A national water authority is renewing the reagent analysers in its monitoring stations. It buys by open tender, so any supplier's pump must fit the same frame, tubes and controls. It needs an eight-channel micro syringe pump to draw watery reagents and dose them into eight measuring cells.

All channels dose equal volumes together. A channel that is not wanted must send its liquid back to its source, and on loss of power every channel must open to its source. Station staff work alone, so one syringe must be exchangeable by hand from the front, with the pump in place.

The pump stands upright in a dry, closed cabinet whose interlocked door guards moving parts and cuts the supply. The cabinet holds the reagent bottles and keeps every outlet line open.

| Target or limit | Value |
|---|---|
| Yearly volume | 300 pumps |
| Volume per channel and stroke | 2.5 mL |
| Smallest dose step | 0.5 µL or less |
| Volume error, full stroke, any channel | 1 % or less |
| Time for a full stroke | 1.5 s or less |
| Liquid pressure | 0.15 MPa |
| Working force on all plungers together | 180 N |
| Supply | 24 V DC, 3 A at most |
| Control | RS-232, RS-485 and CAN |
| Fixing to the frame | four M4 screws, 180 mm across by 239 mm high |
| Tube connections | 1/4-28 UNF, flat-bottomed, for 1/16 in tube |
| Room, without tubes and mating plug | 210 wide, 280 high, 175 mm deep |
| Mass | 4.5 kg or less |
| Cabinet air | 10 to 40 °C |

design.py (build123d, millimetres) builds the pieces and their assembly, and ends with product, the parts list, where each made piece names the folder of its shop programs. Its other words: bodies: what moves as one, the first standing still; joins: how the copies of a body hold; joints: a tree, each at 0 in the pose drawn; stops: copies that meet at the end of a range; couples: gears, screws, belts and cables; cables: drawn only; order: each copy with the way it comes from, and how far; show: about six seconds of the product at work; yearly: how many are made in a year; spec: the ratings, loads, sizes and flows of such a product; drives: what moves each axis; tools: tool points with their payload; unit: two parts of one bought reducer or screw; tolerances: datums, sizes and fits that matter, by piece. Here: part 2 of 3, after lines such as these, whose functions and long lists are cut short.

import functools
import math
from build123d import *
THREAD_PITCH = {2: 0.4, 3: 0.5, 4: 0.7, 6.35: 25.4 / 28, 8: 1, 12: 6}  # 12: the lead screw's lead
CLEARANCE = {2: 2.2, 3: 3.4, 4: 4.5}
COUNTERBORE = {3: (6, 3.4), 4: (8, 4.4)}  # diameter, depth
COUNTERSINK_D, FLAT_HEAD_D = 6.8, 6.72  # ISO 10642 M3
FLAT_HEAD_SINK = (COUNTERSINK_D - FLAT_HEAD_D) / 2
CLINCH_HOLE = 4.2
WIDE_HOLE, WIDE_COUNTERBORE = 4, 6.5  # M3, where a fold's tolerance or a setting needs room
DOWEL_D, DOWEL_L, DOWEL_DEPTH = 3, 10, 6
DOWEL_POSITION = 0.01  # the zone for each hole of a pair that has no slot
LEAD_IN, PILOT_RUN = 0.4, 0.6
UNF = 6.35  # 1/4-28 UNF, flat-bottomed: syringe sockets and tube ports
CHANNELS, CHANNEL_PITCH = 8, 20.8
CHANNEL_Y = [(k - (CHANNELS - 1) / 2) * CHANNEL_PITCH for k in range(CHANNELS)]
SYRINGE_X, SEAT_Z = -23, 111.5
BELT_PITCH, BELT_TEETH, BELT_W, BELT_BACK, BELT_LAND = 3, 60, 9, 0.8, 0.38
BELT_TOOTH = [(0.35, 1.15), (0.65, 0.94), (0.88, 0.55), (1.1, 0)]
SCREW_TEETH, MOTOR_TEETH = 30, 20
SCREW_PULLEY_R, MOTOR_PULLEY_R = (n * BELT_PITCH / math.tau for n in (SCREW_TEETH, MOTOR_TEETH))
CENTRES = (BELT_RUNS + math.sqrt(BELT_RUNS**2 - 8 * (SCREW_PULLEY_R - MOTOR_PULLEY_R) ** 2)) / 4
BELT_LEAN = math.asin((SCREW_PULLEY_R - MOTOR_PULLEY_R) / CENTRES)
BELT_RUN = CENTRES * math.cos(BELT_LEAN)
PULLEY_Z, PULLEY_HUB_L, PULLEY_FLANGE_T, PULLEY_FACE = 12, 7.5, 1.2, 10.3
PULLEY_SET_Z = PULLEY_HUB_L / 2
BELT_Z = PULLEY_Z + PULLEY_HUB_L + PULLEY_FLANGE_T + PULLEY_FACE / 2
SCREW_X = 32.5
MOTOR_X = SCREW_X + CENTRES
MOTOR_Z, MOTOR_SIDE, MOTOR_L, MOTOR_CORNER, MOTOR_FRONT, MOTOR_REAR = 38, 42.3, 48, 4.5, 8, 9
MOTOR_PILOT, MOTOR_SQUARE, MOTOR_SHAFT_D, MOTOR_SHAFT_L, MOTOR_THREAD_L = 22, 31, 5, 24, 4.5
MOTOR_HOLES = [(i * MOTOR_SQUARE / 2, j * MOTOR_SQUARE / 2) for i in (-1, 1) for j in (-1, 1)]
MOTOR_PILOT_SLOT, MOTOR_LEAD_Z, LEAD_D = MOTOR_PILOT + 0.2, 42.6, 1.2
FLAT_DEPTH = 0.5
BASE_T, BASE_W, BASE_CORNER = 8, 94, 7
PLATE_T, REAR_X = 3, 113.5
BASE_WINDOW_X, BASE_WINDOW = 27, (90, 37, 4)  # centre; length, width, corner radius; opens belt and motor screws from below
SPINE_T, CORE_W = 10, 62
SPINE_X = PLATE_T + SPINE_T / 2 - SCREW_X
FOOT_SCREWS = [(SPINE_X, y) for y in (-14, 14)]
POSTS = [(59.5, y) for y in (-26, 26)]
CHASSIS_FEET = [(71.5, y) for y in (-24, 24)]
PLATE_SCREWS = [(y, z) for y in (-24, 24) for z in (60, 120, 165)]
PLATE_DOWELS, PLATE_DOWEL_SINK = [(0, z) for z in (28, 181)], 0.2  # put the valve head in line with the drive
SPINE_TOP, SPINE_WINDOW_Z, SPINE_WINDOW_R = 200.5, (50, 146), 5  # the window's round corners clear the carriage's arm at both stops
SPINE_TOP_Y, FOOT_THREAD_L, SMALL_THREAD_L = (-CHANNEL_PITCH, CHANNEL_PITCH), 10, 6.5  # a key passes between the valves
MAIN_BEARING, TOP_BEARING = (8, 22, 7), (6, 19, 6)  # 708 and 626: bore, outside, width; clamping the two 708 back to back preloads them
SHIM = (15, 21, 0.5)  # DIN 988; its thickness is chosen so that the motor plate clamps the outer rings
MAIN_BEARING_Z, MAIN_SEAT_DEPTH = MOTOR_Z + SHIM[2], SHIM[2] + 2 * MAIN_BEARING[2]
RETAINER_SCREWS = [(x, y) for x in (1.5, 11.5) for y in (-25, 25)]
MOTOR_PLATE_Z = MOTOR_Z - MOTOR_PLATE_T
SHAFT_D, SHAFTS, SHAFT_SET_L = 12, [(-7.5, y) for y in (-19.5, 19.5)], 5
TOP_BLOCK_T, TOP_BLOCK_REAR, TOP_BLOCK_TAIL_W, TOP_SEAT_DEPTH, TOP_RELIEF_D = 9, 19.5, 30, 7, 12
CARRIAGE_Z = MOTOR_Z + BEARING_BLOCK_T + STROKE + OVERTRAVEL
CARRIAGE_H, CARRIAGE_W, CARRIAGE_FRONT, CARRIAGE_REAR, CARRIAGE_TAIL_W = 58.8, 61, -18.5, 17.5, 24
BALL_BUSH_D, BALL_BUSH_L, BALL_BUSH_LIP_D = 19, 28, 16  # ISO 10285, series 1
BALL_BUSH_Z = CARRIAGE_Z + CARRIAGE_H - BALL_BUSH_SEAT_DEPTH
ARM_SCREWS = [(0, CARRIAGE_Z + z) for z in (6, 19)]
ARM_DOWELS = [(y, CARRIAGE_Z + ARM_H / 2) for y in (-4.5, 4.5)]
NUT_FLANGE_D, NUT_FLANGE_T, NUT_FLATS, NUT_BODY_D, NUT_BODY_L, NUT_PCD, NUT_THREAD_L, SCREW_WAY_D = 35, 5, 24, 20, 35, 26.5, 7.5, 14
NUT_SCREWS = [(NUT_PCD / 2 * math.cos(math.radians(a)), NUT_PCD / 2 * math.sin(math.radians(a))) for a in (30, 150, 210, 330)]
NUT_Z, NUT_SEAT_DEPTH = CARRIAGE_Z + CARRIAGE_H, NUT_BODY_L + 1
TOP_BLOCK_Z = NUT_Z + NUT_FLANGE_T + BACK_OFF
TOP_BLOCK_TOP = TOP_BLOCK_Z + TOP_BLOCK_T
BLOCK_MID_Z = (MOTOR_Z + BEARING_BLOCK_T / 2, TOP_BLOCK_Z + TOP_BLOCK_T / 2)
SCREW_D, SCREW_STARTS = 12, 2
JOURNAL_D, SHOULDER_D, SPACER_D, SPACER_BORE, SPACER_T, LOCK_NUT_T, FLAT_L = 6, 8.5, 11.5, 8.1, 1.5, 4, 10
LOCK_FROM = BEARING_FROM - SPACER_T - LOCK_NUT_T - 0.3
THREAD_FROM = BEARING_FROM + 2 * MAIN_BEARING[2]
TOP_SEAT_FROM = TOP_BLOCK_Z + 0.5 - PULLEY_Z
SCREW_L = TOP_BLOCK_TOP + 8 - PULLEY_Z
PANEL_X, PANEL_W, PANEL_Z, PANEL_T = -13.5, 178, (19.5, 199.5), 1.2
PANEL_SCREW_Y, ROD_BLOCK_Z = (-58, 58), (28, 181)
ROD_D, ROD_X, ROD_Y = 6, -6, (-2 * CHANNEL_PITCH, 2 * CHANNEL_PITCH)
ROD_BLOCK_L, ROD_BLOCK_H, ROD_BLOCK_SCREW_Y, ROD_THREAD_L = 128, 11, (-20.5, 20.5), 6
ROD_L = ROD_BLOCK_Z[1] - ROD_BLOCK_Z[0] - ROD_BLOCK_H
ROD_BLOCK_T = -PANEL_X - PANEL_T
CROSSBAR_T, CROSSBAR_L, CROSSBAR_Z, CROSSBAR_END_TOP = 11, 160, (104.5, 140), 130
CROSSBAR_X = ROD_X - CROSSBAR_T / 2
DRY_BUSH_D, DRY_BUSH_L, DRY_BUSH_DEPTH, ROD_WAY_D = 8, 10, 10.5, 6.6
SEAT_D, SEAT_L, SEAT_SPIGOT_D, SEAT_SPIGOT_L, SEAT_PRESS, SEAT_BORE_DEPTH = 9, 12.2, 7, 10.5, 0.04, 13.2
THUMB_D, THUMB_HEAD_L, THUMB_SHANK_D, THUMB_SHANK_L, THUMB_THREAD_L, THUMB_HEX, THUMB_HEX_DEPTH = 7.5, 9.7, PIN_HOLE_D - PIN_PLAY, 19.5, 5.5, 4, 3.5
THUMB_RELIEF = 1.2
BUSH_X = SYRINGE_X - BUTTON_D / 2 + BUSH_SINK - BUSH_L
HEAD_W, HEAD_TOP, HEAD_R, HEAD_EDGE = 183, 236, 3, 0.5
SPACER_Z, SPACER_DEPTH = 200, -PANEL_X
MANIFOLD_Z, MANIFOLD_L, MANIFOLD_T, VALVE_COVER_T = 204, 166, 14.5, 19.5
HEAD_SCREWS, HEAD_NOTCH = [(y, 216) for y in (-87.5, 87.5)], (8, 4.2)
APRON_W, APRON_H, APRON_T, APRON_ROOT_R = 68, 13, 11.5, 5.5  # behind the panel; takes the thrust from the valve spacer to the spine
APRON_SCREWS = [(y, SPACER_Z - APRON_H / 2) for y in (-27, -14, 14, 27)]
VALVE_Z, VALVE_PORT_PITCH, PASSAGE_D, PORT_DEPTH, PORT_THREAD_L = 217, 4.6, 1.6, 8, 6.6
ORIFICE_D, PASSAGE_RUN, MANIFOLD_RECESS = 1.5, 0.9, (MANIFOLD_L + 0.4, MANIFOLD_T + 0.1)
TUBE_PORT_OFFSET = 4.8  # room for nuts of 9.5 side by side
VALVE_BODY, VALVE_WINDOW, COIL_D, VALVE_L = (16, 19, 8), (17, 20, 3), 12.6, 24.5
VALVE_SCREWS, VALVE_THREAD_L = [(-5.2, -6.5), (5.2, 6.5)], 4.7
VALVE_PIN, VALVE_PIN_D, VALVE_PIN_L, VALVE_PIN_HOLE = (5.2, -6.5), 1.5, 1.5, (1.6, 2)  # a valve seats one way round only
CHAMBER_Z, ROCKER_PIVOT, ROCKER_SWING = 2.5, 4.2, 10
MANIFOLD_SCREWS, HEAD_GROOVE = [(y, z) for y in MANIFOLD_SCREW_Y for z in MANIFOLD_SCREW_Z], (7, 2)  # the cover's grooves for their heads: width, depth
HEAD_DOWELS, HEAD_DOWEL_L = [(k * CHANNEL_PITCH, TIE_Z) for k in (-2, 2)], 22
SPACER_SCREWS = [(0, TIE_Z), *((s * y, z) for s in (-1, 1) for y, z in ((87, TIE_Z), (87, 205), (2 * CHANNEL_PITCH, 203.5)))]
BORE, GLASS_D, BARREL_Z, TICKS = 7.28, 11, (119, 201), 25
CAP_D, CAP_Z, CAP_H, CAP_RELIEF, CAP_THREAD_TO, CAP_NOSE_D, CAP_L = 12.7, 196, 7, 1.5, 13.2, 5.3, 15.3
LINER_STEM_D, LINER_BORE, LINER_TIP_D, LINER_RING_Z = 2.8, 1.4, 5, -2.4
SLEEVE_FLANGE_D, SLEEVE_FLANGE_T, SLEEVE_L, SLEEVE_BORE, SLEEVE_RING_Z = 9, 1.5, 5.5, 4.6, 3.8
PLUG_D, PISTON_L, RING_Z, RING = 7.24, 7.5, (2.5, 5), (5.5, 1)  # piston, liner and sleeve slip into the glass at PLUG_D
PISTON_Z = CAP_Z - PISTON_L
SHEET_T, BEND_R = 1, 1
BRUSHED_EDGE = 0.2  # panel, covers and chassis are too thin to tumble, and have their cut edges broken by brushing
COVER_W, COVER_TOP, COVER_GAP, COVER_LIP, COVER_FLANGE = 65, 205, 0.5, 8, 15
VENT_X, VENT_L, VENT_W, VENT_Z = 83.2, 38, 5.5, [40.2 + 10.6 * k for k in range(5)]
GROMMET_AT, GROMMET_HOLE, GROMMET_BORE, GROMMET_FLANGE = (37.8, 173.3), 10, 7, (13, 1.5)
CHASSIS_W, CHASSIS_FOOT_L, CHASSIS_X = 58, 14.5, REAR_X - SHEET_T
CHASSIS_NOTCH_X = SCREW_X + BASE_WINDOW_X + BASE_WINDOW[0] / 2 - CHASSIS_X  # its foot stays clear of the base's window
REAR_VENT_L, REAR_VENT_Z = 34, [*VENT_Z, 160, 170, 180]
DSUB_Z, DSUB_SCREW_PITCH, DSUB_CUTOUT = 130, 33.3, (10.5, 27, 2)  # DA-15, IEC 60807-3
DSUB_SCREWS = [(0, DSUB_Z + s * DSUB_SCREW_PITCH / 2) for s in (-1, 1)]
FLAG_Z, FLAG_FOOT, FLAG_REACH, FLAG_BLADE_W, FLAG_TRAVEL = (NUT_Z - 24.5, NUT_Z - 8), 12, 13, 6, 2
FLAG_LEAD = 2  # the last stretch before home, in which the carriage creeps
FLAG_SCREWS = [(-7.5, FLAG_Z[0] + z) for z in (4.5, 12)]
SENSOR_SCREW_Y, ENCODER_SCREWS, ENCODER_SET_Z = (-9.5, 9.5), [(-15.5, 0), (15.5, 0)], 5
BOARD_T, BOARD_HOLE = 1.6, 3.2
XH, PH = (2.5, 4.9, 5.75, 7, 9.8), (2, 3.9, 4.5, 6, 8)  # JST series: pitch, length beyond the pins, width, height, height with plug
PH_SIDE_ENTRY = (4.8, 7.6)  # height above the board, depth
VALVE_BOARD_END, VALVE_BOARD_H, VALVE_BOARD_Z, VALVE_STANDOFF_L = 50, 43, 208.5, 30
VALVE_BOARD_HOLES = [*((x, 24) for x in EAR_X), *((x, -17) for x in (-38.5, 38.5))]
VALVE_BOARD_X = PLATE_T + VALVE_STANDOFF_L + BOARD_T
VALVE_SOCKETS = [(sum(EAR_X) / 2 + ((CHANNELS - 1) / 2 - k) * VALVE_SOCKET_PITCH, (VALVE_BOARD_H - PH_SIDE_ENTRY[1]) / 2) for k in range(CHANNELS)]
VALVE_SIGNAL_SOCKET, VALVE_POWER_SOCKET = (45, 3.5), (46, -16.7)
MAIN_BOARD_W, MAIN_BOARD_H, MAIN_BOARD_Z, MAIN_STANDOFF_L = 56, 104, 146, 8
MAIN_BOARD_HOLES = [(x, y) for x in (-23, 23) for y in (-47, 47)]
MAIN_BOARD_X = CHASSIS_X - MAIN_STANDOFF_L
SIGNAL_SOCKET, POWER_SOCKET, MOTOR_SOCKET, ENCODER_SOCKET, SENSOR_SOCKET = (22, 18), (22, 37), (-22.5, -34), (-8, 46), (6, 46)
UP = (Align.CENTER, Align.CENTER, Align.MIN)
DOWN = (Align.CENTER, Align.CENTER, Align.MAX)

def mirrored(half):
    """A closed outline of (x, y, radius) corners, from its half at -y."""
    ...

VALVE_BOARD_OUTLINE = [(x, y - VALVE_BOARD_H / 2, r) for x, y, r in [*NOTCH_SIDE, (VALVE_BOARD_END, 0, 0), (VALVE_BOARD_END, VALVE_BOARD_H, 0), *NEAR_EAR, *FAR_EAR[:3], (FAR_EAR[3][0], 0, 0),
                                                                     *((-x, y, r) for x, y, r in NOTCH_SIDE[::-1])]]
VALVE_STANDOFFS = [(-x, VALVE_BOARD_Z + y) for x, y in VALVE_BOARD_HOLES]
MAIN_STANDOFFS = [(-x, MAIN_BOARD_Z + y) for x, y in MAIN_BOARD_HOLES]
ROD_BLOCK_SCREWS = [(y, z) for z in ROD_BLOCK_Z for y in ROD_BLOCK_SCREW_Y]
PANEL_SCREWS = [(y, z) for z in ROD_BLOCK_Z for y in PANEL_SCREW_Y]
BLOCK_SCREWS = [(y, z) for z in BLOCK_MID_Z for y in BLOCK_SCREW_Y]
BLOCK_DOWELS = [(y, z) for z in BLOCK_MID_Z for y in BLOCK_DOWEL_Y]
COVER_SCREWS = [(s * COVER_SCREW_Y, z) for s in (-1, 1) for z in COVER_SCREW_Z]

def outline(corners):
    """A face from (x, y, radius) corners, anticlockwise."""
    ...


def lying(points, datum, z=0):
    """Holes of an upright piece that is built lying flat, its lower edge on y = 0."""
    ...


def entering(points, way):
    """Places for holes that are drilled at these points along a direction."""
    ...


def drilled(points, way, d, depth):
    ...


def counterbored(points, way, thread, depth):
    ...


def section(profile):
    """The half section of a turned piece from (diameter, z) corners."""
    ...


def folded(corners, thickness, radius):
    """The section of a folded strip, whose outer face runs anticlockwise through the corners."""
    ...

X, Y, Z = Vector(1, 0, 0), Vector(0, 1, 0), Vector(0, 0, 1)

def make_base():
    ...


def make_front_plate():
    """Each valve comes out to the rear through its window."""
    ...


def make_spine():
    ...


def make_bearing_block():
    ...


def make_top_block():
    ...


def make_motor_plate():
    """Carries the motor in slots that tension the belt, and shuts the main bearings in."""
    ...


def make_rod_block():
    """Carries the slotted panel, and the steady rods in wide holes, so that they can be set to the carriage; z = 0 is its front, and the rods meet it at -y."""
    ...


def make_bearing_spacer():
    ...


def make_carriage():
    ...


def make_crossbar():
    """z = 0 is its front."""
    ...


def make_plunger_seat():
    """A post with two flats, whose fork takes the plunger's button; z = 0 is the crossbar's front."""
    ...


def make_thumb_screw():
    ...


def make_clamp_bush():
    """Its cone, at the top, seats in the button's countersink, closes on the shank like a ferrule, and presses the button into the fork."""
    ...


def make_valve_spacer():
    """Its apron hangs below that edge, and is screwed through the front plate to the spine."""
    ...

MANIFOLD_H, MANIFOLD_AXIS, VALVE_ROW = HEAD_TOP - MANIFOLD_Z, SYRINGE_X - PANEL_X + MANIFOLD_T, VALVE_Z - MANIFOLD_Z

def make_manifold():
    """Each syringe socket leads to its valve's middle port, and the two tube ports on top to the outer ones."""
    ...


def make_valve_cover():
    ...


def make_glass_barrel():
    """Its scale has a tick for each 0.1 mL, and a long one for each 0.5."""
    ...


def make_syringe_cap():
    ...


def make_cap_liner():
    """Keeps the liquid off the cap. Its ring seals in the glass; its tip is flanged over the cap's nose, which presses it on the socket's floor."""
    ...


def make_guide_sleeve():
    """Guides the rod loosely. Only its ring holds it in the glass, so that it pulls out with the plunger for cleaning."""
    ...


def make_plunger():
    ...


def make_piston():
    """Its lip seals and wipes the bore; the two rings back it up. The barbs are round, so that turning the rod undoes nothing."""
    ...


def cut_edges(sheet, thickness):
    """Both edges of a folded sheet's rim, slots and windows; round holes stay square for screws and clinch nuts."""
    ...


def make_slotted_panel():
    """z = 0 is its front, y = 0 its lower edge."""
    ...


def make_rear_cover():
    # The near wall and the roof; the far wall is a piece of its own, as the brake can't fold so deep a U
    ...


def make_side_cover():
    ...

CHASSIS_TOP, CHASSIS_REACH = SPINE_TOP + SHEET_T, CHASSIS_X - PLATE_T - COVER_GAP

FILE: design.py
def make_rear_chassis():
    """Stands on the base, carries the main board and the covers, and reaches forward to the spine. Its origin is under its rear face."""
    with BuildPart() as chassis:
        extrude(Plane.XZ * folded([(-CHASSIS_FOOT_L, BASE_T), (0, BASE_T), (0, CHASSIS_TOP), (-CHASSIS_REACH, CHASSIS_TOP)], SHEET_T, BEND_R), CHASSIS_W / 2, both=True)
        with BuildSketch(Plane.XY.offset(BASE_T)):
            with Locations((CHASSIS_NOTCH_X, 0)):
                RectangleRounded(*BASE_WINDOW, align=(Align.MAX, Align.CENTER))
        extrude(amount=SHEET_T, mode=Mode.SUBTRACT)
        with BuildSketch(Plane.YZ):
            with Locations(*[(0, z) for z in REAR_VENT_Z]):
                SlotOverall(REAR_VENT_L, VENT_W)
            with Locations((0, DSUB_Z)):
                RectangleRounded(*DSUB_CUTOUT)
        extrude(amount=-SHEET_T, mode=Mode.SUBTRACT)
        drilled([(0, y, z) for y, z in COVER_SCREWS + MAIN_STANDOFFS], -X, CLINCH_HOLE, SHEET_T)
        drilled([(0, y, z) for y, z in DSUB_SCREWS], -X, BOARD_HOLE, SHEET_T)
        drilled([(SCREW_X + x - CHASSIS_X, y, BASE_T) for x, y in CHASSIS_FEET], Z, CLINCH_HOLE, SHEET_T)
        drilled([(SCREW_X + SPINE_X - CHASSIS_X, y, SPINE_TOP) for y in SPINE_TOP_Y], Z, WIDE_HOLE, SHEET_T)
        chamfer(cut_edges(chassis, SHEET_T), BRUSHED_EDGE)
    return chassis.part


FLAG_H, FLAG_TIP = FLAG_Z[1] - FLAG_Z[0], BLOCK_MID_Z[1] + FLAG_LEAD - FLAG_Z[0]


def make_home_flag():
    """Its blade cuts the photosensor's beam a little before home, at a height that is set in its slots."""
    with BuildPart() as flag:
        extrude(folded([(FLAG_REACH, SHEET_T / 2), (0, SHEET_T / 2), (0, -FLAG_FOOT)], SHEET_T, BEND_R), FLAG_H, dir=Z)
        with Locations((FLAG_REACH - FLAG_BLADE_W / 2, 0, 0)):
            Box(FLAG_BLADE_W, SHEET_T, FLAG_TIP, align=UP)
        with BuildSketch(Plane.YZ):
            with Locations(*lying(FLAG_SCREWS, FLAG_Z[0])):
                SlotCenterToCenter(FLAG_TRAVEL, CLEARANCE[3], rotation=90)
        extrude(amount=SHEET_T, mode=Mode.SUBTRACT)
    return flag.part


# ---- Boards


def make_valve_board():
    with BuildPart() as board:
        extrude(outline(VALVE_BOARD_OUTLINE), BOARD_T)
        drilled(VALVE_BOARD_HOLES, Z, BOARD_HOLE, BOARD_T)
    return board.part


def make_main_board():
    with BuildPart() as board:
        Box(MAIN_BOARD_W, MAIN_BOARD_H, BOARD_T, align=UP)
        drilled(MAIN_BOARD_HOLES, Z, BOARD_HOLE, BOARD_T)
    return board.part


# ---- Bought parts


def hex_socket(top, across, depth):
    extrude(Plane.XY.offset(top) * hexagon(across), -depth, mode=Mode.SUBTRACT)


def hexagon(across):
    with BuildSketch() as face:
        RegularPolygon(across / 2, 6, major_radius=False, rotation=30)
    return face.sketch


def shank(d, length):
    return [(0, -length), (0.76 * d, -length), (d, 0.12 * d - length)]


@functools.cache
def make_cap_screw(d, length):
    head, key = {2: (3.8, 1.5), 3: (5.5, 2.5), 4: (7, 3)}[d]
    with BuildPart() as screw:
        revolve(section([*shank(d, length), (d, 0), (head, 0), (head, 0.9 * d), (head - 0.2 * d, d), (0, d)]), Axis.Z)
        hex_socket(d, key, 0.55 * d)
    return screw.part


def make_countersunk_screw():
    with BuildPart() as screw:
        revolve(section([*shank(3, 10), (3, (3 - FLAT_HEAD_D) / 2), (FLAT_HEAD_D, 0), (0, 0)]), Axis.Z)
        hex_socket(0, 2, 1.3)
    return screw.part


def make_button_screw(length):
    with BuildPart() as screw:
        with BuildSketch(Plane.XZ):
            with BuildLine():
                Polyline((1.3, 1.65), (0, 1.65), *[(d / 2, z) for d, z in shank(3, length)], (1.5, 0), (2.85, 0), (2.85, 0.25))
                RadiusArc((2.85, 0.25), (1.3, 1.65), -3)
            make_face()
        revolve(axis=Axis.Z)
        hex_socket(1.65, 2, 1)
    return screw.part


@functools.cache
def make_set_screw(d, length):
    with BuildPart() as screw:
        revolve(section([*shank(d, length), (d, 0), (0, 0)]), Axis.Z)
        hex_socket(0, d / 2, 0.39 * length)
    return screw.part


def make_rod(d, length):
    """Dowels and hardened shafting."""
    with BuildPart() as rod:
        Cylinder(d / 2, length, align=UP)
        chamfer(rod.edges().filter_by(GeomType.CIRCLE), 0.3)
    return rod.part


def make_steady_rod():
    with BuildPart() as rod:
        add(make_rod(ROD_D, ROD_L))
        drilled([(0, 0)], Z, 3, ROD_THREAD_L)
        drilled([(0, 0, ROD_L)], -Z, 3, ROD_THREAD_L)
    return rod.part


def make_hexagon_part(across, length, corner):
    with BuildPart() as part:
        Cylinder(0.59 * across, length, align=UP)
        chamfer(part.edges().filter_by(GeomType.CIRCLE), corner)
        extrude(hexagon(across), length, mode=Mode.INTERSECT)
    return part.part


def make_lock_nut():
    with BuildPart() as nut:
        add(make_hexagon_part(13, LOCK_NUT_T, 1.1), rotation=(0, 0, 30))
        Hole(MAIN_BEARING[0] / 2)
    return nut.part


def make_standoff(length, stud):
    """M3, 5.5 across flats: tapped at the top, and below either a stud or a second thread."""
    with BuildPart() as standoff:
        add(make_hexagon_part(5.5, length, 0.44))
        if stud:
            revolve(section([(0, -stud), (2.4, -stud), (3, 0.3 - stud), (3, -0.75), (2.35, -0.75), (2.35, 0), (0, 0)]), Axis.Z)
            drilled([(0, 0, length)], -Z, 3, min(6, length - 1.5))
        else:
            drilled([(0, 0, length)], -Z, 3, 8)
            drilled([(0, 0)], Z, 3, 8)
    return standoff.part


def make_clinch_nut():
    with BuildPart() as nut:
        Cylinder(6.3 / 2, 1.5, align=UP)
        Cylinder(CLINCH_HOLE / 2, 0.9, align=DOWN)
        Hole(3 / 2)
    return nut.part


def make_clinch_standoff():
    with BuildPart() as standoff:
        Cylinder(CLINCH_HOLE / 2, MAIN_STANDOFF_L, align=UP)
        Hole(3 / 2)
    return standoff.part


def make_bearing_ring(size, outer):
    bore, outside, width = size
    split = bore + 0.32 * (outside - bore)
    with BuildPart() as ring:
        Cylinder((outside if outer else split) / 2, width, align=UP)
        if outer:
            chamfer(ring.edges().filter_by(GeomType.CIRCLE), 0.3)
        Hole((split + 0.1 if outer else bore) / 2)
    return ring.part


def make_shim():
    with BuildPart() as shim:
        Cylinder(SHIM[1] / 2, SHIM[2], align=UP)
        Hole(SHIM[0] / 2 + 0.03)
    return shim.part


def make_lead_screw():
    """Its rolled thread is drawn plain."""
    c, bearing = LEAD_IN, MAIN_BEARING[0]
    with BuildPart() as screw:
        revolve(section([(0, 0), (JOURNAL_D - 2 * c, 0), (JOURNAL_D, c), (JOURNAL_D, LOCK_FROM), (bearing - 1.2, LOCK_FROM), (bearing, LOCK_FROM + 0.6), (bearing, THREAD_FROM),
                         (SCREW_D - 2 * c, THREAD_FROM), (SCREW_D, THREAD_FROM + c), (SCREW_D, TOP_SEAT_FROM - (SCREW_D - SHOULDER_D) / 2), (SHOULDER_D, TOP_SEAT_FROM),
                         (JOURNAL_D, TOP_SEAT_FROM), (JOURNAL_D, SCREW_L - c), (JOURNAL_D - 2 * c, SCREW_L), (0, SCREW_L)]), Axis.Z)
        with Locations((0, FLAT_DEPTH - JOURNAL_D / 2, 0)):
            Box(JOURNAL_D, JOURNAL_D, FLAT_L, align=(Align.CENTER, Align.MAX, Align.MIN), mode=Mode.SUBTRACT)
    return screw.part


def make_drive_nut():
    """Inside it a spring turns a wedge between two thread halves, which takes up play and wear both ways."""
    with BuildPart() as nut:
        Cylinder(NUT_FLANGE_D / 2, NUT_FLANGE_T, align=UP)
        Box(NUT_FLANGE_D + 1, NUT_FLATS, NUT_FLANGE_T, align=UP, mode=Mode.INTERSECT)
        Cylinder((NUT_BODY_D - 0.05) / 2, NUT_BODY_L, align=DOWN)
        chamfer(nut.edges().group_by(Axis.Z)[0], LEAD_IN)
        Hole(SCREW_D / 2 + 0.1)
        counterbored([(x, y, NUT_FLANGE_T) for x, y in NUT_SCREWS], -Z, 3, NUT_FLANGE_T)
    return nut.part


def make_ball_bush():
    with BuildPart() as bush:
        Cylinder(BALL_BUSH_D / 2, BALL_BUSH_L, align=UP)
        chamfer(bush.edges().filter_by(GeomType.CIRCLE), 0.3)
        with Locations((0, 0, 0), (0, 0, BALL_BUSH_L)):  # end seals
            Cylinder(BALL_BUSH_LIP_D / 2, 0.9, mode=Mode.SUBTRACT)
        Hole(SHAFT_D / 2 + 0.015)
    return bush.part


def make_dry_bush():
    with BuildPart() as bush:
        Cylinder(DRY_BUSH_D / 2, DRY_BUSH_L, align=UP)
        chamfer(bush.edges().filter_by(GeomType.CIRCLE), 0.25)
        Hole(ROD_D / 2 + 0.025)
    return bush.part


def motor_slice(top, tall):
    with BuildPart() as block:
        with Locations((0, 0, top)):
            Box(MOTOR_SIDE, MOTOR_SIDE, tall, align=DOWN)
        chamfer(block.edges().filter_by(Axis.Z), MOTOR_CORNER)
    return block.part


def make_motor_caps():
    with BuildPart() as caps:
        add(motor_slice(0, MOTOR_FRONT))
        Cylinder(MOTOR_PILOT / 2, 2, align=UP)
        drilled([(0, 0, 2)], -Z, MOTOR_SHAFT_D + 0.2, MOTOR_FRONT + 1)
        drilled(MOTOR_HOLES, -Z, 3, MOTOR_THREAD_L)
        add(motor_slice(MOTOR_REAR - MOTOR_L, MOTOR_REAR))
        drilled([(x, y, -MOTOR_L) for x, y in MOTOR_HOLES], Z, 5.6, 1.2)
        with Locations((0, -MOTOR_SIDE / 2, -MOTOR_LEAD_Z)):  # where the leads come out
            Box(8, 2, 3)
    return caps.part


def make_motor_stator():
    with BuildPart() as stator:
        add(motor_slice(-MOTOR_FRONT, MOTOR_L - MOTOR_FRONT - MOTOR_REAR))
    return stator.part


def make_motor_shaft():
    with BuildPart() as shaft:
        with Locations((0, 0, MOTOR_SHAFT_L)):
            Cylinder(MOTOR_SHAFT_D / 2, MOTOR_SHAFT_L + MOTOR_FRONT - 1.2, align=DOWN)
        chamfer(shaft.edges().group_by(Axis.Z)[-1], 0.3)
        with Locations((0, MOTOR_SHAFT_D / 2 - FLAT_DEPTH, MOTOR_SHAFT_L)):
            Box(MOTOR_SHAFT_D, MOTOR_SHAFT_D, 15, align=(Align.CENTER, Align.MIN, Align.MAX), mode=Mode.SUBTRACT)
    return shaft.part


def make_pulley(teeth, bore, hub, flange, thread, first_groove):
    """One set screw comes from -y, onto the shaft's flat, the other from +x."""
    tip = teeth * BELT_PITCH / math.tau - BELT_LAND
    groove = outline([(-1.28, -0.92, 0.88), (0.3, -1.15, 0), (0.3, 1.15, 0), (-1.28, 0.92, 0.88)])
    with BuildPart() as pulley:
        Cylinder(hub / 2, PULLEY_HUB_L, align=UP)
        with Locations((0, 0, PULLEY_HUB_L), (0, 0, PULLEY_HUB_L + PULLEY_FLANGE_T + PULLEY_FACE)):
            Cylinder(flange / 2, PULLEY_FLANGE_T, align=UP)
        with BuildSketch(Plane.XY.offset(PULLEY_HUB_L + PULLEY_FLANGE_T)):
            Circle(tip)
            with PolarLocations(tip, teeth, math.degrees(first_groove)):
                add(groove, mode=Mode.SUBTRACT)
        extrude(amount=PULLEY_FACE)
        Hole(bore / 2)
        for way in (-Y, X):
            drilled([(0, 0, PULLEY_SET_Z)], way, thread, hub)
    return pulley.part


def belt_point(s, h):
    """s along the pitch line, clockwise from where the belt leaves the screw's pulley at +y, and h outside it."""
    a, big, small = BELT_LEAN, SCREW_PULLEY_R, MOTOR_PULLEY_R
    if s < BELT_RUN:
        return (big + h) * math.sin(a) + s * math.cos(a), (big + h) * math.cos(a) - s * math.sin(a)
    s -= BELT_RUN
    if s < small * (math.pi - 2 * a):
        t = math.pi / 2 - a - s / small
        return CENTRES + (small + h) * math.cos(t), (small + h) * math.sin(t)
    s -= small * (math.pi - 2 * a)
    if s < BELT_RUN:
        return CENTRES + (small + h) * math.sin(a) - s * math.cos(a), -(small + h) * math.cos(a) - s * math.sin(a)
    t = a - math.pi / 2 - (s - BELT_RUN) / big
    return (big + h) * math.cos(t), (big + h) * math.sin(t)


def make_belt():
    tooth = [*((-u, depth) for u, depth in BELT_TOOTH[::-1]), *BELT_TOOTH]
    inside = [belt_point((k + 0.5) * BELT_PITCH + u, -BELT_LAND - depth) for k in range(BELT_TEETH) for u, depth in tooth]
    (x1, y1), (x2, y2) = belt_point(0, BELT_BACK), belt_point(BELT_RUN, BELT_BACK)
    with BuildPart() as belt:
        with BuildSketch():
            with BuildLine():
                Line((x1, -y1), (x2, -y2))
                ThreePointArc((x2, -y2), (CENTRES + MOTOR_PULLEY_R + BELT_BACK, 0), (x2, y2))
                Line((x2, y2), (x1, y1))
                ThreePointArc((x1, y1), (-SCREW_PULLEY_R - BELT_BACK, 0), (x1, -y1))
            make_face()
            Polygon(*inside[::-1], align=None, mode=Mode.SUBTRACT)
        extrude(amount=BELT_W / 2, both=True)
    return belt.part


def make_valve_body():
    """z = 0 lies on the manifold. The middle port is the common one; that at +x is shut at rest."""
    with BuildPart() as valve:
        with BuildSketch():
            RectangleRounded(*VALVE_BODY[:2], 2.6)
        extrude(amount=VALVE_BODY[2])
        with BuildSketch():
            SlotCenterToCenter(2 * VALVE_PORT_PITCH, 4.6)
        extrude(amount=0.8, mode=Mode.SUBTRACT)
        with Locations((0, 0, CHAMBER_Z)):
            Box(13.6, 3.4, 4.5, align=UP, mode=Mode.SUBTRACT)
        drilled([(k * VALVE_PORT_PITCH, 0) for k in (-1, 0, 1)], Z, ORIFICE_D, CHAMBER_Z + 0.1)
        drilled([(0, -2.7, ROCKER_PIVOT)], Y, 1.06, 5.4)
        drilled(VALVE_SCREWS, Z, CLEARANCE[2], VALVE_BODY[2])
        with Locations(VALVE_PIN):
            Cylinder(VALVE_PIN_D / 2, VALVE_PIN_L, align=DOWN)
        chamfer(valve.edges().group_by(Axis.Z)[0], 0.3)
    return valve.part


def make_valve_coil():
    with BuildPart() as coil:
        Cylinder(COIL_D / 2, VALVE_L - VALVE_BODY[2], align=UP)
        chamfer(coil.edges().group_by(Axis.Z)[-1], 0.5)
    return coil.part


def make_valve_rocker():
    """Two pads, one of which lies on its seat at each end of the swing."""
    drop = CHAMBER_Z - ROCKER_PIVOT
    arm = [Vector(x, z) for x, z in ((2, drop + 1), (2.8, drop), (6.1, drop), (6.1, 0.7))]
    other = [Vector(-p.X, p.Y).rotate(Axis.Z, -ROCKER_SWING) for p in arm[::-1]]
    with BuildPart() as rocker:
        with BuildSketch(Plane.XZ):
            Polygon(*arm, *other, align=None)
        extrude(amount=1.45, both=True)
        Cylinder(0.5, 5.2, rotation=(90, 0, 0))
    return rocker.part


def make_valve_gasket():
    """Drawn free: the valve's screws squeeze it by a fifth."""
    with BuildPart() as gasket:
        with BuildSketch(Plane.XY.offset(-0.2)):
            SlotCenterToCenter(2 * VALVE_PORT_PITCH, 4)
            with GridLocations(VALVE_PORT_PITCH, 1, 3, 1):
                Circle(0.9, mode=Mode.SUBTRACT)
        extrude(amount=1)
    return gasket.part


def make_ring():
    with BuildPart() as ring:
        Torus((RING[0] + RING[1]) / 2, RING[1] / 2)
    return ring.part


def make_grommet():
    """Slit on one side, so that it goes round leads that are plugged in."""
    d, flange = GROMMET_FLANGE
    with BuildPart() as grommet:
        with Locations((0, 0, flange / 2), (0, 0, -SHEET_T - flange / 2)):
            Cylinder(d / 2, flange)
        fillet(grommet.edges().filter_by(GeomType.CIRCLE), 0.5)
        Cylinder(GROMMET_HOLE / 2, SHEET_T, align=DOWN)
        Hole(GROMMET_BORE / 2)
        Box(0.2, d, d, align=(Align.CENTER, Align.MIN, Align.CENTER), mode=Mode.SUBTRACT)
    return grommet.part


def make_encoder_case():
    with BuildPart() as case:
        Cylinder(12, 11, align=UP)
        chamfer(case.edges().group_by(Axis.Z)[-1], 1)
        with BuildSketch():
            SlotCenterToCenter(2 * ENCODER_SCREWS[1][0], 7)
        extrude(amount=2)
        with Locations((0, 11, 6)):  # cable outlet
            Box(8, 6, 6)
        with Locations((0, 0, 1.5)):
            Cylinder(10, 8, align=UP, mode=Mode.SUBTRACT)
        drilled([(0, 0)], Z, JOURNAL_D + 1, 2)
        drilled(ENCODER_SCREWS, Z, BOARD_HOLE, 2)
        drilled([(0, 0, ENCODER_SET_Z)], -Y, 2.6, 12)  # for the hub's set screw
    return case.part


def make_encoder_disc():
    with BuildPart() as disc:
        with Locations((0, 0, 1.7)):
            Cylinder(5.5, 6, align=UP)
            Cylinder(9.8, 0.5, align=UP)
        Hole(JOURNAL_D / 2)
        drilled([(0, 0, ENCODER_SET_Z)], -Y, 2, 6)  # M2
    return disc.part


def make_photosensor():
    with BuildPart() as sensor:
        with BuildSketch():
            SlotCenterToCenter(2 * SENSOR_SCREW_Y[1], 7)
        extrude(amount=2)
        Box(13, 7, 13, align=UP)
        with Locations((0, 0, 4.5)):
            Box(5, 8, 10, align=UP, mode=Mode.SUBTRACT)
        drilled([(y, 0) for y in SENSOR_SCREW_Y], Z, BOARD_HOLE, 2)
    return sensor.part


def make_socket(series, ways, body=None):
    """A board socket with its contacts along x and a key slot in one wall; one for side entry has a larger body."""
    pitch, ends, wide, high, _ = series
    with BuildPart() as socket:
        with Locations((0, wide / 2, high)):
            Box((ways - 1) * pitch + ends, *(body or (wide, high)), align=(Align.CENTER, Align.MAX, Align.MAX))
        with Locations((0, 0, 1.8)):
            Box((ways - 1) * pitch + ends - 1.2, wide - 1.2, high, align=UP, mode=Mode.SUBTRACT)
        with Locations((0, -wide / 2, 3)):
            Box(1.2, 2, high, align=UP, mode=Mode.SUBTRACT)
    return socket.part


def make_plug(series, ways):
    """The crimp housing, where it sits in its socket."""
    pitch, ends, wide, high, mated = series
    with BuildPart() as plug:
        with Locations((0, 0, 1.8)):
            Box((ways - 1) * pitch + ends - 1.2, wide - 1.16, mated - 1.8, align=UP)  # a little tight, as its friction lock
        with Locations((0, 0, mated)):
            Box((ways - 1) * pitch + ends, wide, 1, align=DOWN)
        with Locations((0, 0.6 - wide / 2, 3.2)):
            Box(1, 1, mated - 3.2, align=UP)
    return plug.part


def make_host_plug():
    """DA-15 with pins; z = 0 lies on the board, and the flange against the chassis."""
    high = MAIN_STANDOFF_L - SHEET_T
    with BuildPart() as plug:
        Box(27.5, 10.5, high, align=UP)
        with BuildSketch(Plane.XY.offset(high)):
            RectangleRounded(39.2, 12.5, 1)
        extrude(amount=-0.9)
        with GridLocations(DSUB_SCREW_PITCH, 1, 2, 1):
            Cylinder(2.5, high, align=UP)
            Hole(3 / 2)
        for inset, mode in ((0, Mode.ADD), (0.45, Mode.SUBTRACT)):
            shell = mirrored([(4.6 - inset, inset - 13.3, 2), (inset - 4.6, inset - 11.7, 2)][::-1])
            extrude(Location((0, 0, high), (0, 0, 90)) * outline(shell), 6, dir=Z, mode=mode)
        with Locations(*[((k - (n - 1) / 2) * 2.77, y, high) for n, y in ((8, 1.42), (7, -1.42)) for k in range(n)]):
            Cylinder(0.5, 5, align=UP)
    return plug.part


# ---- Places


def upright(x, y=0, z=0):
    """A piece's x along y, its y up, and its z to the rear."""
    return Plane(origin=(x, y, z), x_dir=Y, z_dir=X).location


def facing(x, y=0, z=0):
    """A piece's x along -y, its y up, and its z to the front."""
    return Plane(origin=(x, y, z), x_dir=-Y, z_dir=-X).location


def level(z, x=0, y=0):
    return Pos(SCREW_X + x, y, z)


def hanging(z, x=0, y=0):
    return level(z, x, y) * Rot(180, 0, 0)


def pointing(point, way):
    """A screw that is driven along a direction."""
    return entering([point], way)[0]


VALVE_BOARD_AT, MAIN_BOARD_AT = facing(VALVE_BOARD_X, 0, VALVE_BOARD_Z), facing(MAIN_BOARD_X, 0, MAIN_BOARD_Z)

SIDE_ENTRY_FLOOR = PH[3] - PH_SIDE_ENTRY[1] / 2  # from the middle of the body
VALVE_SOCKETS_AT = [VALVE_BOARD_AT * Pos(x, y - SIDE_ENTRY_FLOOR, BOARD_T + PH[2] / 2) * Rot(-90, 0, 0) for x, y in VALVE_SOCKETS]
SIGNAL_SOCKETS_AT = [VALVE_BOARD_AT * Location((*VALVE_SIGNAL_SOCKET, BOARD_T), 90), MAIN_BOARD_AT * Location((*SIGNAL_SOCKET, BOARD_T), 90)]
POWER_SOCKET_AT, MOTOR_SOCKET_AT = (MAIN_BOARD_AT * Location((*at, BOARD_T), 90) for at in (POWER_SOCKET, MOTOR_SOCKET))
ENCODER_SOCKET_AT, SENSOR_SOCKET_AT = (MAIN_BOARD_AT * Pos(*at, BOARD_T) for at in (ENCODER_SOCKET, SENSOR_SOCKET))
SIDE_SOCKET_AT = VALVE_BOARD_AT * Pos(VALVE_POWER_SOCKET[0], VALVE_POWER_SOCKET[1] + SIDE_ENTRY_FLOOR, -PH[2] / 2) * Rot(90, 0, 0)
SENSOR_X = SCREW_X + TOP_BLOCK_REAR

if __name__ == "__main__":
    m4x12, m3x8, button, flat_head = make_cap_screw(4, 12), make_cap_screw(3, 8), make_button_screw(6), make_countersunk_screw()
    inner_708, outer_708, dowel, clinch_nut = make_bearing_ring(MAIN_BEARING, False), make_bearing_ring(MAIN_BEARING, True), make_rod(DOWEL_D, DOWEL_L), make_clinch_nut()
    rod_block, seat, thumb_screw, clamp_bush = make_rod_block(), make_plunger_seat(), make_thumb_screw(), make_clamp_bush()
    barrel, cap, liner, sleeve, plunger, piston, ring = make_glass_barrel(), make_syringe_cap(), make_cap_liner(), make_guide_sleeve(), make_plunger(), make_piston(), make_ring()
    valve_body, valve_coil, valve_rocker, valve_gasket = make_valve_body(), make_valve_coil(), make_valve_rocker(), make_valve_gasket()
    shaft, rod, head_dowel = make_rod(SHAFT_D, TOP_BLOCK_TOP - MOTOR_Z), make_steady_rod(), make_rod(DOWEL_D, HEAD_DOWEL_L)
    ball_bush, dry_bush, clinch_standoff, long_button = make_ball_bush(), make_dry_bush(), make_clinch_standoff(), make_button_screw(20)
    post, jack_screw, board_standoff = make_standoff(MOTOR_PLATE_Z - BASE_T, 6), make_standoff(5, 6), make_standoff(VALVE_STANDOFF_L, 0)
    side_socket, two_plug, signal_socket, signal_plug = make_socket(PH, 2, PH_SIDE_ENTRY), make_plug(PH, 2), make_socket(XH, 10), make_plug(XH, 10)
    screw_pulley = make_pulley(SCREW_TEETH, JOURNAL_D, 20, 32, 4, math.pi / 2 - BELT_LEAN + BELT_PITCH / 2 / SCREW_PULLEY_R)
    motor_pulley = make_pulley(MOTOR_TEETH, MOTOR_SHAFT_D, 14, 23, 3, math.pi / 2 - BELT_LEAN + (BELT_RUN - BELT_PITCH / 2) / MOTOR_PULLEY_R)
    set_z = PULLEY_Z + PULLEY_SET_Z

    assembly = Compound(children=[
        level(0) * make_base(),  # Base-1
        upright(0, 0, BASE_T) * make_front_plate(),  # Front plate-1
        upright(PLATE_T, 0, BASE_T) * make_spine(),  # Spine-1
        level(MOTOR_Z) * make_bearing_block(),  # Bearing block-1
        level(TOP_BLOCK_Z) * make_top_block(),  # Top block-1
        level(MOTOR_PLATE_Z) * make_motor_plate(),  # Motor plate-1
        *[hanging(MOTOR_PLATE_Z, x, y) * post for x, y in POSTS],  # Post
        *[hanging(COUNTERBORE[4][1], x, y) * m4x12 for x, y in FOOT_SCREWS],  # Foot screw
        *[hanging(COUNTERBORE[3][1], x, y) * m3x8 for x, y in POSTS + CHASSIS_FEET],  # Base screw
        *[hanging(MOTOR_PLATE_Z, x, y) * m4x12 for x, y in RETAINER_SCREWS],  # Retainer screw
        *[facing(PLATE_T + COUNTERBORE[4][1], y, z) * m4x12 for y, z in BLOCK_SCREWS],  # Block screw
        *[upright(PLATE_T + SPINE_T - DOWEL_L / 2, y, z) * dowel for y, z in BLOCK_DOWELS],  # Block dowel
        *[facing(FLAT_HEAD_SINK, y, z) * flat_head for y, z in PLATE_SCREWS],  # Plate screw
        *[upright(PLATE_DOWEL_SINK, y, z) * dowel for y, z in PLATE_DOWELS],  # Plate dowel
        *[level(MOTOR_Z, x, y) * shaft for x, y in SHAFTS],  # Guide shaft
        *[pointing((SCREW_X + x, y + math.copysign(SHAFT_D / 2 + SHAFT_SET_L, y), z), (0, -y, 0)) * make_set_screw(4, SHAFT_SET_L) for z in BLOCK_MID_Z for x, y in SHAFTS],  # Shaft set screw

        level(PULLEY_Z) * make_lead_screw(),  # Lead screw-1
        *[level(MAIN_BEARING_Z + k * MAIN_BEARING[2]) * inner_708 for k in (1, 0)],  # Main bearing inner
        *[level(MAIN_BEARING_Z + k * MAIN_BEARING[2]) * outer_708 for k in (1, 0)],  # Main bearing outer
        level(MOTOR_Z) * make_shim(),  # Shim-1
        level(PULLEY_Z + TOP_SEAT_FROM) * make_bearing_ring(TOP_BEARING, False),  # Top bearing inner-1
        level(PULLEY_Z + TOP_SEAT_FROM) * make_bearing_ring(TOP_BEARING, True),  # Top bearing outer-1
        level(MAIN_BEARING_Z - SPACER_T) * make_bearing_spacer(),  # Bearing spacer-1
        level(MAIN_BEARING_Z - SPACER_T - LOCK_NUT_T) * make_lock_nut(),  # Lock nut-1
        level(PULLEY_Z) * screw_pulley,  # Screw pulley-1
        *[pointing(Vector(SCREW_X, 0, set_z) + way * (JOURNAL_D / 2 - flat + 6), -way) * make_set_screw(4, 6) for way, flat in ((-Y, FLAT_DEPTH), (X, 0))],  # Screw pulley set screw
        level(BELT_Z) * make_belt(),  # Belt-1
        level(PULLEY_Z, CENTRES) * motor_pulley,  # Motor pulley-1
        *[pointing(Vector(MOTOR_X, 0, set_z) + way * (MOTOR_SHAFT_D / 2 - flat + 4), -way) * make_set_screw(3, 4) for way, flat in ((-Y, FLAT_DEPTH), (X, 0))],  # Motor pulley set screw
        hanging(MOTOR_Z, CENTRES) * make_motor_caps(),  # Motor caps-1
        hanging(MOTOR_Z, CENTRES) * make_motor_stator(),  # Motor stator-1
        hanging(MOTOR_Z, CENTRES) * make_motor_shaft(),  # Motor shaft-1
        *[hanging(MOTOR_PLATE_Z, CENTRES + x, y) * m3x8 for x, y in MOTOR_HOLES],  # Motor screw
        level(TOP_BLOCK_TOP) * make_encoder_case(),  # Encoder case-1
        level(TOP_BLOCK_TOP) * make_encoder_disc(),  # Encoder disc-1
        pointing((SCREW_X, -JOURNAL_D / 2 - 3, TOP_BLOCK_TOP + ENCODER_SET_Z), Y) * make_set_screw(2, 3),  # Encoder set screw-1
        *[level(TOP_BLOCK_TOP + 2, x, y) * button for x, y in ENCODER_SCREWS],  # Encoder screw
        upright(SENSOR_X, 0, BLOCK_MID_Z[1]) * make_photosensor(),  # Home sensor-1
        *[upright(SENSOR_X + 2, y, BLOCK_MID_Z[1]) * button for y in SENSOR_SCREW_Y],  # Sensor screw

        level(CARRIAGE_Z) * make_carriage(),  # Carriage-1
        *[level(BALL_BUSH_Z + z, x, y) * ball_bush for z in (0, BALL_BUSH_L) for x, y in SHAFTS],  # Ball bush
        level(NUT_Z) * make_drive_nut(),  # Drive nut-1
        *[level(NUT_Z + NUT_FLANGE_T - COUNTERBORE[3][1], x, y) * m3x8 for x, y in NUT_SCREWS],  # Nut screw
        level(FLAG_Z[0], CARRIAGE_REAR) * make_home_flag(),  # Home flag-1
        *[upright(SCREW_X + CARRIAGE_REAR + SHEET_T, y, z) * button for y, z in FLAG_SCREWS],  # Flag screw
        upright(CROSSBAR_X, 0, CROSSBAR_Z[0]) * make_crossbar(),  # Crossbar-1
        *[facing(CROSSBAR_X + COUNTERBORE[4][1], y, z) * make_cap_screw(4, 16) for y, z in ARM_SCREWS],  # Crossbar screw
        *[upright(CROSSBAR_X + CROSSBAR_T - DOWEL_L / 2, y, z) * dowel for y, z in ARM_DOWELS],  # Crossbar dowel
        *[Pos(ROD_X, y, CROSSBAR_Z[1] - DRY_BUSH_L - LEAD_IN) * dry_bush for y in ROD_Y],  # Dry bush
        *[facing(CROSSBAR_X, y, SEAT_Z) * seat for y in CHANNEL_Y],  # Plunger seat
        *[Pos(ROD_X, y, (sum(ROD_BLOCK_Z) - ROD_L) / 2) * rod for y in ROD_Y],  # Steady rod
        *[upright(-ROD_BLOCK_T, 0, z) * Rot(0, 0, turn) * rod_block for z, turn in zip(ROD_BLOCK_Z, (180, 0))],  # Rod block
        *[pointing(Vector(ROD_X, y, z) - way * (ROD_BLOCK_H / 2 - COUNTERBORE[3][1]), way) * make_cap_screw(3, 12) for z, way in zip(ROD_BLOCK_Z, (Z, -Z)) for y in ROD_Y],  # Rod screw
        *[facing(COUNTERBORE[4][1] - ROD_BLOCK_T, y, z) * make_cap_screw(4, 20) for y, z in ROD_BLOCK_SCREWS],  # Rod block screw
        upright(PANEL_X, 0, PANEL_Z[0]) * make_slotted_panel(),  # Slotted panel-1
        *[facing(PANEL_X, y, z) * button for y, z in PANEL_SCREWS],  # Panel screw

        upright(PANEL_X, 0, SPACER_Z) * make_valve_spacer(),  # Valve spacer-1
        upright(PANEL_X - MANIFOLD_T, 0, MANIFOLD_Z) * make_manifold(),  # Manifold-1
        upright(PANEL_X - VALVE_COVER_T, 0, MANIFOLD_Z) * make_valve_cover(),  # Valve cover-1
        *[facing(PANEL_X - VALVE_COVER_T + HEAD_NOTCH[1], y, z) * make_cap_screw(4, 25) for y, z in HEAD_SCREWS],  # Valve cover screw
        *[facing(PLATE_T, y, z) * head_dowel for y, z in HEAD_DOWELS],  # Head dowel
        *[facing(COUNTERBORE[4][1] - APRON_T, y, z) * make_cap_screw(4, 20) for y, z in APRON_SCREWS],  # Apron screw
        *[facing(PANEL_X - MANIFOLD_T, y, z) * long_button for y, z in MANIFOLD_SCREWS],  # Manifold screw
        *[upright(PLATE_T - FLAT_HEAD_SINK, y, z) * flat_head for y, z in SPACER_SCREWS],  # Spacer screw
        *[upright(PANEL_X, y, VALVE_Z) * valve_body for y in CHANNEL_Y],  # Valve body
        *[upright(PANEL_X + VALVE_BODY[2], y, VALVE_Z) * valve_coil for y in CHANNEL_Y],  # Valve coil
        *[upright(PANEL_X + ROCKER_PIVOT, y, VALVE_Z) * valve_rocker for y in CHANNEL_Y],  # Valve rocker
        *[upright(PANEL_X, y, VALVE_Z) * valve_gasket for y in CHANNEL_Y],  # Valve gasket
        *[upright(PANEL_X + VALVE_BODY[2], y + u, VALVE_Z + v) * make_cap_screw(2, 12) for y in CHANNEL_Y for u, v in VALVE_SCREWS],  # Valve screw

        *[Pos(SYRINGE_X, y, BARREL_Z[0]) * barrel for y in CHANNEL_Y],  # Glass barrel
        *[Pos(SYRINGE_X, y, CAP_Z) * cap for y in CHANNEL_Y],  # Syringe cap
        *[Pos(SYRINGE_X, y, BARREL_Z[1]) * liner for y in CHANNEL_Y],  # Cap liner
        *[Pos(SYRINGE_X, y, BARREL_Z[1] + LINER_RING_Z) * ring for y in CHANNEL_Y],  # Liner ring
        *[Pos(SYRINGE_X, y, BARREL_Z[0]) * sleeve for y in CHANNEL_Y],  # Guide sleeve
        *[Pos(SYRINGE_X, y, BARREL_Z[0] + SLEEVE_RING_Z) * ring for y in CHANNEL_Y],  # Sleeve ring
        *[Pos(SYRINGE_X, y, SEAT_Z) * plunger for y in CHANNEL_Y],  # Plunger
        *[Pos(SYRINGE_X, y, PISTON_Z) * piston for y in CHANNEL_Y],  # Piston
        *[Pos(SYRINGE_X, y, PISTON_Z + z) * ring for y in CHANNEL_Y for z in RING_Z],  # Piston ring
        *[upright(BUSH_X, y, SEAT_Z) * clamp_bush for y in CHANNEL_Y],  # Clamp bush
        *[facing(BUSH_X, y, SEAT_Z) * thumb_screw for y in CHANNEL_Y],  # Thumb screw

        Pos(CHASSIS_X, 0, 0) * make_rear_chassis(),  # Rear chassis-1
        *[level(BASE_T + SHEET_T, x, y) * clinch_nut for x, y in CHASSIS_FEET],  # Clinch nut
        *[facing(CHASSIS_X - SHEET_T, y, z) * clinch_nut for y, z in COVER_SCREWS],  # Clinch nut
        *[facing(CHASSIS_X, y, z) * clinch_standoff for y, z in MAIN_STANDOFFS],  # Clinch standoff
        *[level(CHASSIS_TOP, SPINE_X, y) * button for y in SPINE_TOP_Y],  # Chassis screw
        Location() * make_rear_cover(),  # Rear cover-1
        Location() * make_side_cover(),  # Side cover-1
        *[upright(REAR_X, y, z) * button for y, z in COVER_SCREWS],  # Cover screw
        pointing((GROMMET_AT[0], -COVER_W / 2, GROMMET_AT[1]), Y) * make_grommet(),  # Grommet-1

        MAIN_BOARD_AT * make_main_board(),  # Main board-1
        *[facing(MAIN_BOARD_X - BOARD_T, y, z) * button for y, z in MAIN_STANDOFFS],  # Main board screw
        upright(MAIN_BOARD_X, 0, DSUB_Z) * Rot(0, 0, 90) * make_host_plug(),  # Host plug-1
        *[upright(CHASSIS_X, y, z) * jack_screw for y, z in DSUB_SCREWS],  # Jack screw
        VALVE_BOARD_AT * make_valve_board(),  # Valve board-1
        *[upright(PLATE_T, y, z) * board_standoff for y, z in VALVE_STANDOFFS],  # Board standoff
        *[facing(FLAT_HEAD_SINK, y, z) * flat_head for y, z in VALVE_STANDOFFS],  # Standoff screw
        *[upright(VALVE_BOARD_X, y, z) * button for y, z in VALVE_STANDOFFS],  # Valve board screw
        POWER_SOCKET_AT * make_socket(PH, 2),  # Two pole socket-1
        *[at * side_socket for at in [*VALVE_SOCKETS_AT, SIDE_SOCKET_AT]],  # Side entry socket
        *[at * two_plug for at in [*VALVE_SOCKETS_AT, POWER_SOCKET_AT, SIDE_SOCKET_AT]],  # Two pole plug
        *[at * signal_socket for at in SIGNAL_SOCKETS_AT],  # Signal socket
        *[at * signal_plug for at in SIGNAL_SOCKETS_AT],  # Signal plug
        MOTOR_SOCKET_AT * make_socket(XH, 4),  # Motor socket-1
        MOTOR_SOCKET_AT * make_plug(XH, 4),  # Motor plug-1
        ENCODER_SOCKET_AT * make_socket(PH, 4),  # Encoder socket-1
        ENCODER_SOCKET_AT * make_plug(PH, 4),  # Encoder plug-1
        SENSOR_SOCKET_AT * make_socket(PH, 3),  # Sensor socket-1
        SENSOR_SOCKET_AT * make_plug(PH, 3),  # Sensor plug-1
    ])


# ---- The product


def copies(name, count, first=1):
    return [f"{name}-{k}" for k in range(first, first + count)]


def made(name, material, finish, **more):
    return {name: {"folder": name.lower().replace(" ", "_"), "material": material, "finish": finish, **more}}


def bought(names, what, **more):
    return {name: {"bought": what, **more} for name in names.split(", ")}


def thread(male, d, start, end):
    return {"male": male, "d": d, "pitch": round(THREAD_PITCH[d], 3), "from": list(start), "to": list(end)}


def put(names, way, travel, **more):
    return {"put": [names] if isinstance(names, str) else names, "from": list(way), "travel": travel, **more}


def dowel_pair(mouths, way):
    """Two reamed holes at a close distance; the datums are the face between them and the first."""
    first, second = (Vector(mouth) for mouth in mouths)
    holes = [list(mouth + way * DOWEL_DEPTH / 2) for mouth in (first, second)]
    return {"datums": [list((first + second) / 2), holes[0]], "features": [{"at": at, "size": "H7", "position": DOWEL_POSITION} for at in holes]}


def cable(d, colour, corners, radius):
    """A cable on the frame along straight runs, with its corners rounded."""
    points = [Vector(*c) for c in corners]
    ways = [(b - a).normalized() for a, b in zip(points, points[1:])]
    through = [(points[0], ways[0])]
    for corner, before, after in zip(points[1:], ways, ways[1:]):
        half = math.radians(before.get_angle(after)) / 2
        reach, inward = radius * math.tan(half), (after - before).normalized()
        through += [(corner - before * reach, before), (corner + inward * radius * (1 / math.cos(half) - 1), (before + after).normalized()), (corner + after * reach, after)]
    through.append((points[-1], ways[-1]))
    through = [stop for k, stop in enumerate(through) if k == len(through) - 1 or (through[k + 1][0] - stop[0]).length > 0.3]
    return {"d": d, "finish": f"{colour} plastic", "through": [["frame", [round(v, 2) for v in p], [round(v, 3) for v in way]] for p, way in through]}


def contact(socket, series, along=0):
    """Where a wire leaves the plug in this socket."""
    return (socket * Pos(along, 0, series[4])).position


def pole(socket, pin, side_entry=False):
    """Where the wire leaves pin 1 (+24 V) or pin 2 of a two pole plug; a side entry socket counts from its other end."""
    return contact(socket, PH, PH[0] * (pin - 1.5) * (-1 if side_entry else 1))


def valve_lead(y, socket, pin, colour):
    """Up behind the coils, and in a loop, with slack to pull the plug, down into its socket."""
    start, end = Vector(PANEL_X + VALVE_L, y, VALVE_Z + 3 - 2 * pin), pole(socket, pin, True)
    x, top = start.X + 2.5 + 1.5 * pin, end.Z + 6
    return cable(1, colour, [start, (x, y, start.Z), (x, end.Y, top - 9), (x, end.Y, top), (end.X, end.Y, top), end], 3.3)


def motor_lead(k, colour):
    start, end = Vector(MOTOR_X - 1.5 * k, MOTOR_SIDE / 2 + 1, MOTOR_Z + MOTOR_LEAD_Z), contact(MOTOR_SOCKET_AT, XH, XH[0] * k)
    return cable(LEAD_D, colour, [start, start + Y * 5.5, (start.X, start.Y + 5.5, 95), (start.X, end.Y, 102), (start.X, end.Y, end.Z), end], 4.5)


def power_lead(pin, colour):
    """From a pin of the valve board's socket to the same pin of the main board's."""
    start, end, side = pole(SIDE_SOCKET_AT, pin, True), pole(POWER_SOCKET_AT, pin), 2 * pin - 3
    x, z = GROMMET_AT[0] + 0.7 * side, GROMMET_AT[1] + 2.3
    return cable(LEAD_D, colour, [start, start - Z * 2, (x, start.Y, z + 5), (x, start.Y, z), (x, -24 - side, z), (55, -24 - side, z + 2), (80, end.Y, end.Z), end], 4.5)


def signal_lead():
    """Ten cores in a jacket, pin 1 to pin 1 and so on; inside the cover it keeps 3 mm from the carriage."""
    start, end = (contact(at, XH) for at in SIGNAL_SOCKETS_AT)
    front, x, z = start.X - 13, GROMMET_AT[0] - 1.2, GROMMET_AT[1] - 0.8
    return cable(4.2, "red", [start, (front, start.Y, start.Z), (front, -50, z), (x, -50, z), (x, -24, z), (62, -24, z), (80, end.Y, end.Z), end], 12.8)


def syringe_steps(k):
    return [
        {"group": f"piston {k}", "steps": [{"put": [f"Piston-{k}"]}, put(f"Piston ring-{2 * k - 1}", -Z, 6), put(f"Piston ring-{2 * k}", Z, 6)]},
        {"group": f"sleeve {k}", "steps": [{"put": [f"Guide sleeve-{k}"]}, put(f"Sleeve ring-{k}", Z, 6)]},
        {"group": f"plunger {k}", "steps": [{"put": [f"Plunger-{k}"]}, put(f"@sleeve {k}", Z, 80), put(f"@piston {k}", Z, 10)]},
        {"group": f"liner {k}", "steps": [{"put": [f"Cap liner-{k}"]}, put(f"Liner ring-{k}", -Z, 6)]},
        {"group": f"syringe {k}", "steps": [{"put": [f"Syringe cap-{k}"]}, put(f"@liner {k}", -Z, 20), put(f"Glass barrel-{k}", -Z, 10), put(f"@plunger {k}", -Z, 80)]},
    ]


def channel_flows(k, y):
    """At rest a syringe draws from its inlet port; with the valve switched it dispenses through its outlet port."""
    syringe, valve = [SYRINGE_X, y, BARREL_Z[1]], f"valve {k}"
    inlet, outlet = ([SYRINGE_X, y + side * TUBE_PORT_OFFSET, HEAD_TOP - 1] for side in (-1, 1))
    water = {"of": "water", "bar": PRESSURE, "bore": 1}
    return [{**water, "in": inlet, "out": syringe, "open": {valve: 0}, "shut": {valve: ROCKER_SWING}}, {**water, "in": syringe, "out": outlet, "open": {valve: ROCKER_SWING}, "shut": {valve: 0}}]


THRUST, PRESSURE = 180, 1.5  # N and bar at work; of that thrust these syringes take 50 N at full pressure, and about 100 N at their seals
# Thrust = (torque x 1.5 x 0.95 for the belt - 0.02 N m for the nut's drag) x 0.62 for the screw x 2 pi / 6 mm.
# The working thrust asks 0.21 N m; on 24 V the 1.8 mH winding pulls out at about 0.35 N m at 900 rpm.
RATED_THRUST, PEAK_THRUST = 235, 420  # N: at 0.27 N m, and at the 0.47 N m that the driver's full current gives at low speed
# The processor sets that current: 60% for work (250 N), rising with speed only as the winding's torque falls; 40% for homing (160 N); 25% at rest, for a sixteenth of the heat.
ALUMINIUM, STEEL, STAINLESS = "aluminium 6061-T6", "steel DC01", "stainless steel 303"
BLACK, DARK, POWDER = "#2f2f31 anodised aluminium", "#1e1e20 anodised aluminium", "#2f2f31 paint"
BRIGHT, NYLON = "stainless steel", {"material": "PA6", "finish": "white plastic"}
MOTOR = "NEMA stepper motor 17, 42 x 48, D shaft 5, 0.55 N m, 2.5 A, 1.8 mH"
LEAD_SCREW = "rolled lead screw Tr12 x 6 (P3), PTFE-coated, ends machined, with a self-adjusting anti-backlash flange nut, 550 N"
ANGULAR_BEARING = "angular contact ball bearing 708, 8 x 22 x 7, sealed, ground to pair with preload, 3.3 kN"
VALVE = "rocker solenoid valve 3/2 for liquids, 24 V 3.7 W, 2 bar, orifice 1.5, PPS and FKM, with locating pin"
ENCODER = "optical kit encoder 24 mm, bore 6, 600 lines, 5 V"
EACH = range(1, CHANNELS + 1)
SCREW_AXIS = [SCREW_X, 0, NUT_Z]

product = {
    "name": "Eight-channel syringe pump module",
    "yearly": 300,
    "pieces": {
        **made("Base", ALUMINIUM, BLACK), **made("Front plate", "aluminium 5052-H32", BLACK), **made("Spine", ALUMINIUM, "aluminium"),
        **made("Bearing block", ALUMINIUM, "aluminium"), **made("Top block", ALUMINIUM, "aluminium"), **made("Motor plate", ALUMINIUM, "aluminium"),
        **made("Bearing spacer", STAINLESS, BRIGHT), **made("Carriage", ALUMINIUM, "aluminium"), **made("Crossbar", ALUMINIUM, BLACK), **made("Rod block", ALUMINIUM, BLACK),
        **made("Plunger seat", ALUMINIUM, DARK, threads=[thread(False, 3, (0, 0, SEAT_L - SEAT_BORE_DEPTH - PILOT_RUN), (0, 0, -SEAT_SPIGOT_L))]),
        **made("Thumb screw", STAINLESS, BRIGHT, threads=[thread(True, 3, (0, 0, -THUMB_SHANK_L - THUMB_RELIEF), (0, 0, -THUMB_SHANK_L - THUMB_THREAD_L))]),
        **made("Clamp bush", "acetal (POM)", "black plastic"),
        **made("Valve spacer", ALUMINIUM, BLACK), **made("Valve cover", ALUMINIUM, BLACK),
        **made("Manifold", "PPSU", "#e6d7bf plastic", threads=[thread(False, UNF, (y, 0, MANIFOLD_AXIS), (y, PORT_THREAD_L, MANIFOLD_AXIS)) for y in CHANNEL_Y]),
        **made("Syringe cap", STAINLESS, BRIGHT, threads=[thread(True, UNF, (0, 0, CAP_H + CAP_RELIEF), (0, 0, CAP_THREAD_TO))]),
        **made("Cap liner", "PTFE", "white plastic", set=True), **made("Guide sleeve", "PTFE", "white plastic"),
        **made("Plunger", STAINLESS, BRIGHT), **made("Piston", "PTFE", "white plastic"),
        **made("Slotted panel", "aluminium 5052-H32", BLACK), **made("Rear cover", STEEL, POWDER), **made("Side cover", STEEL, POWDER),
        **made("Rear chassis", STEEL, POWDER), **made("Home flag", STEEL, "zinc steel"),
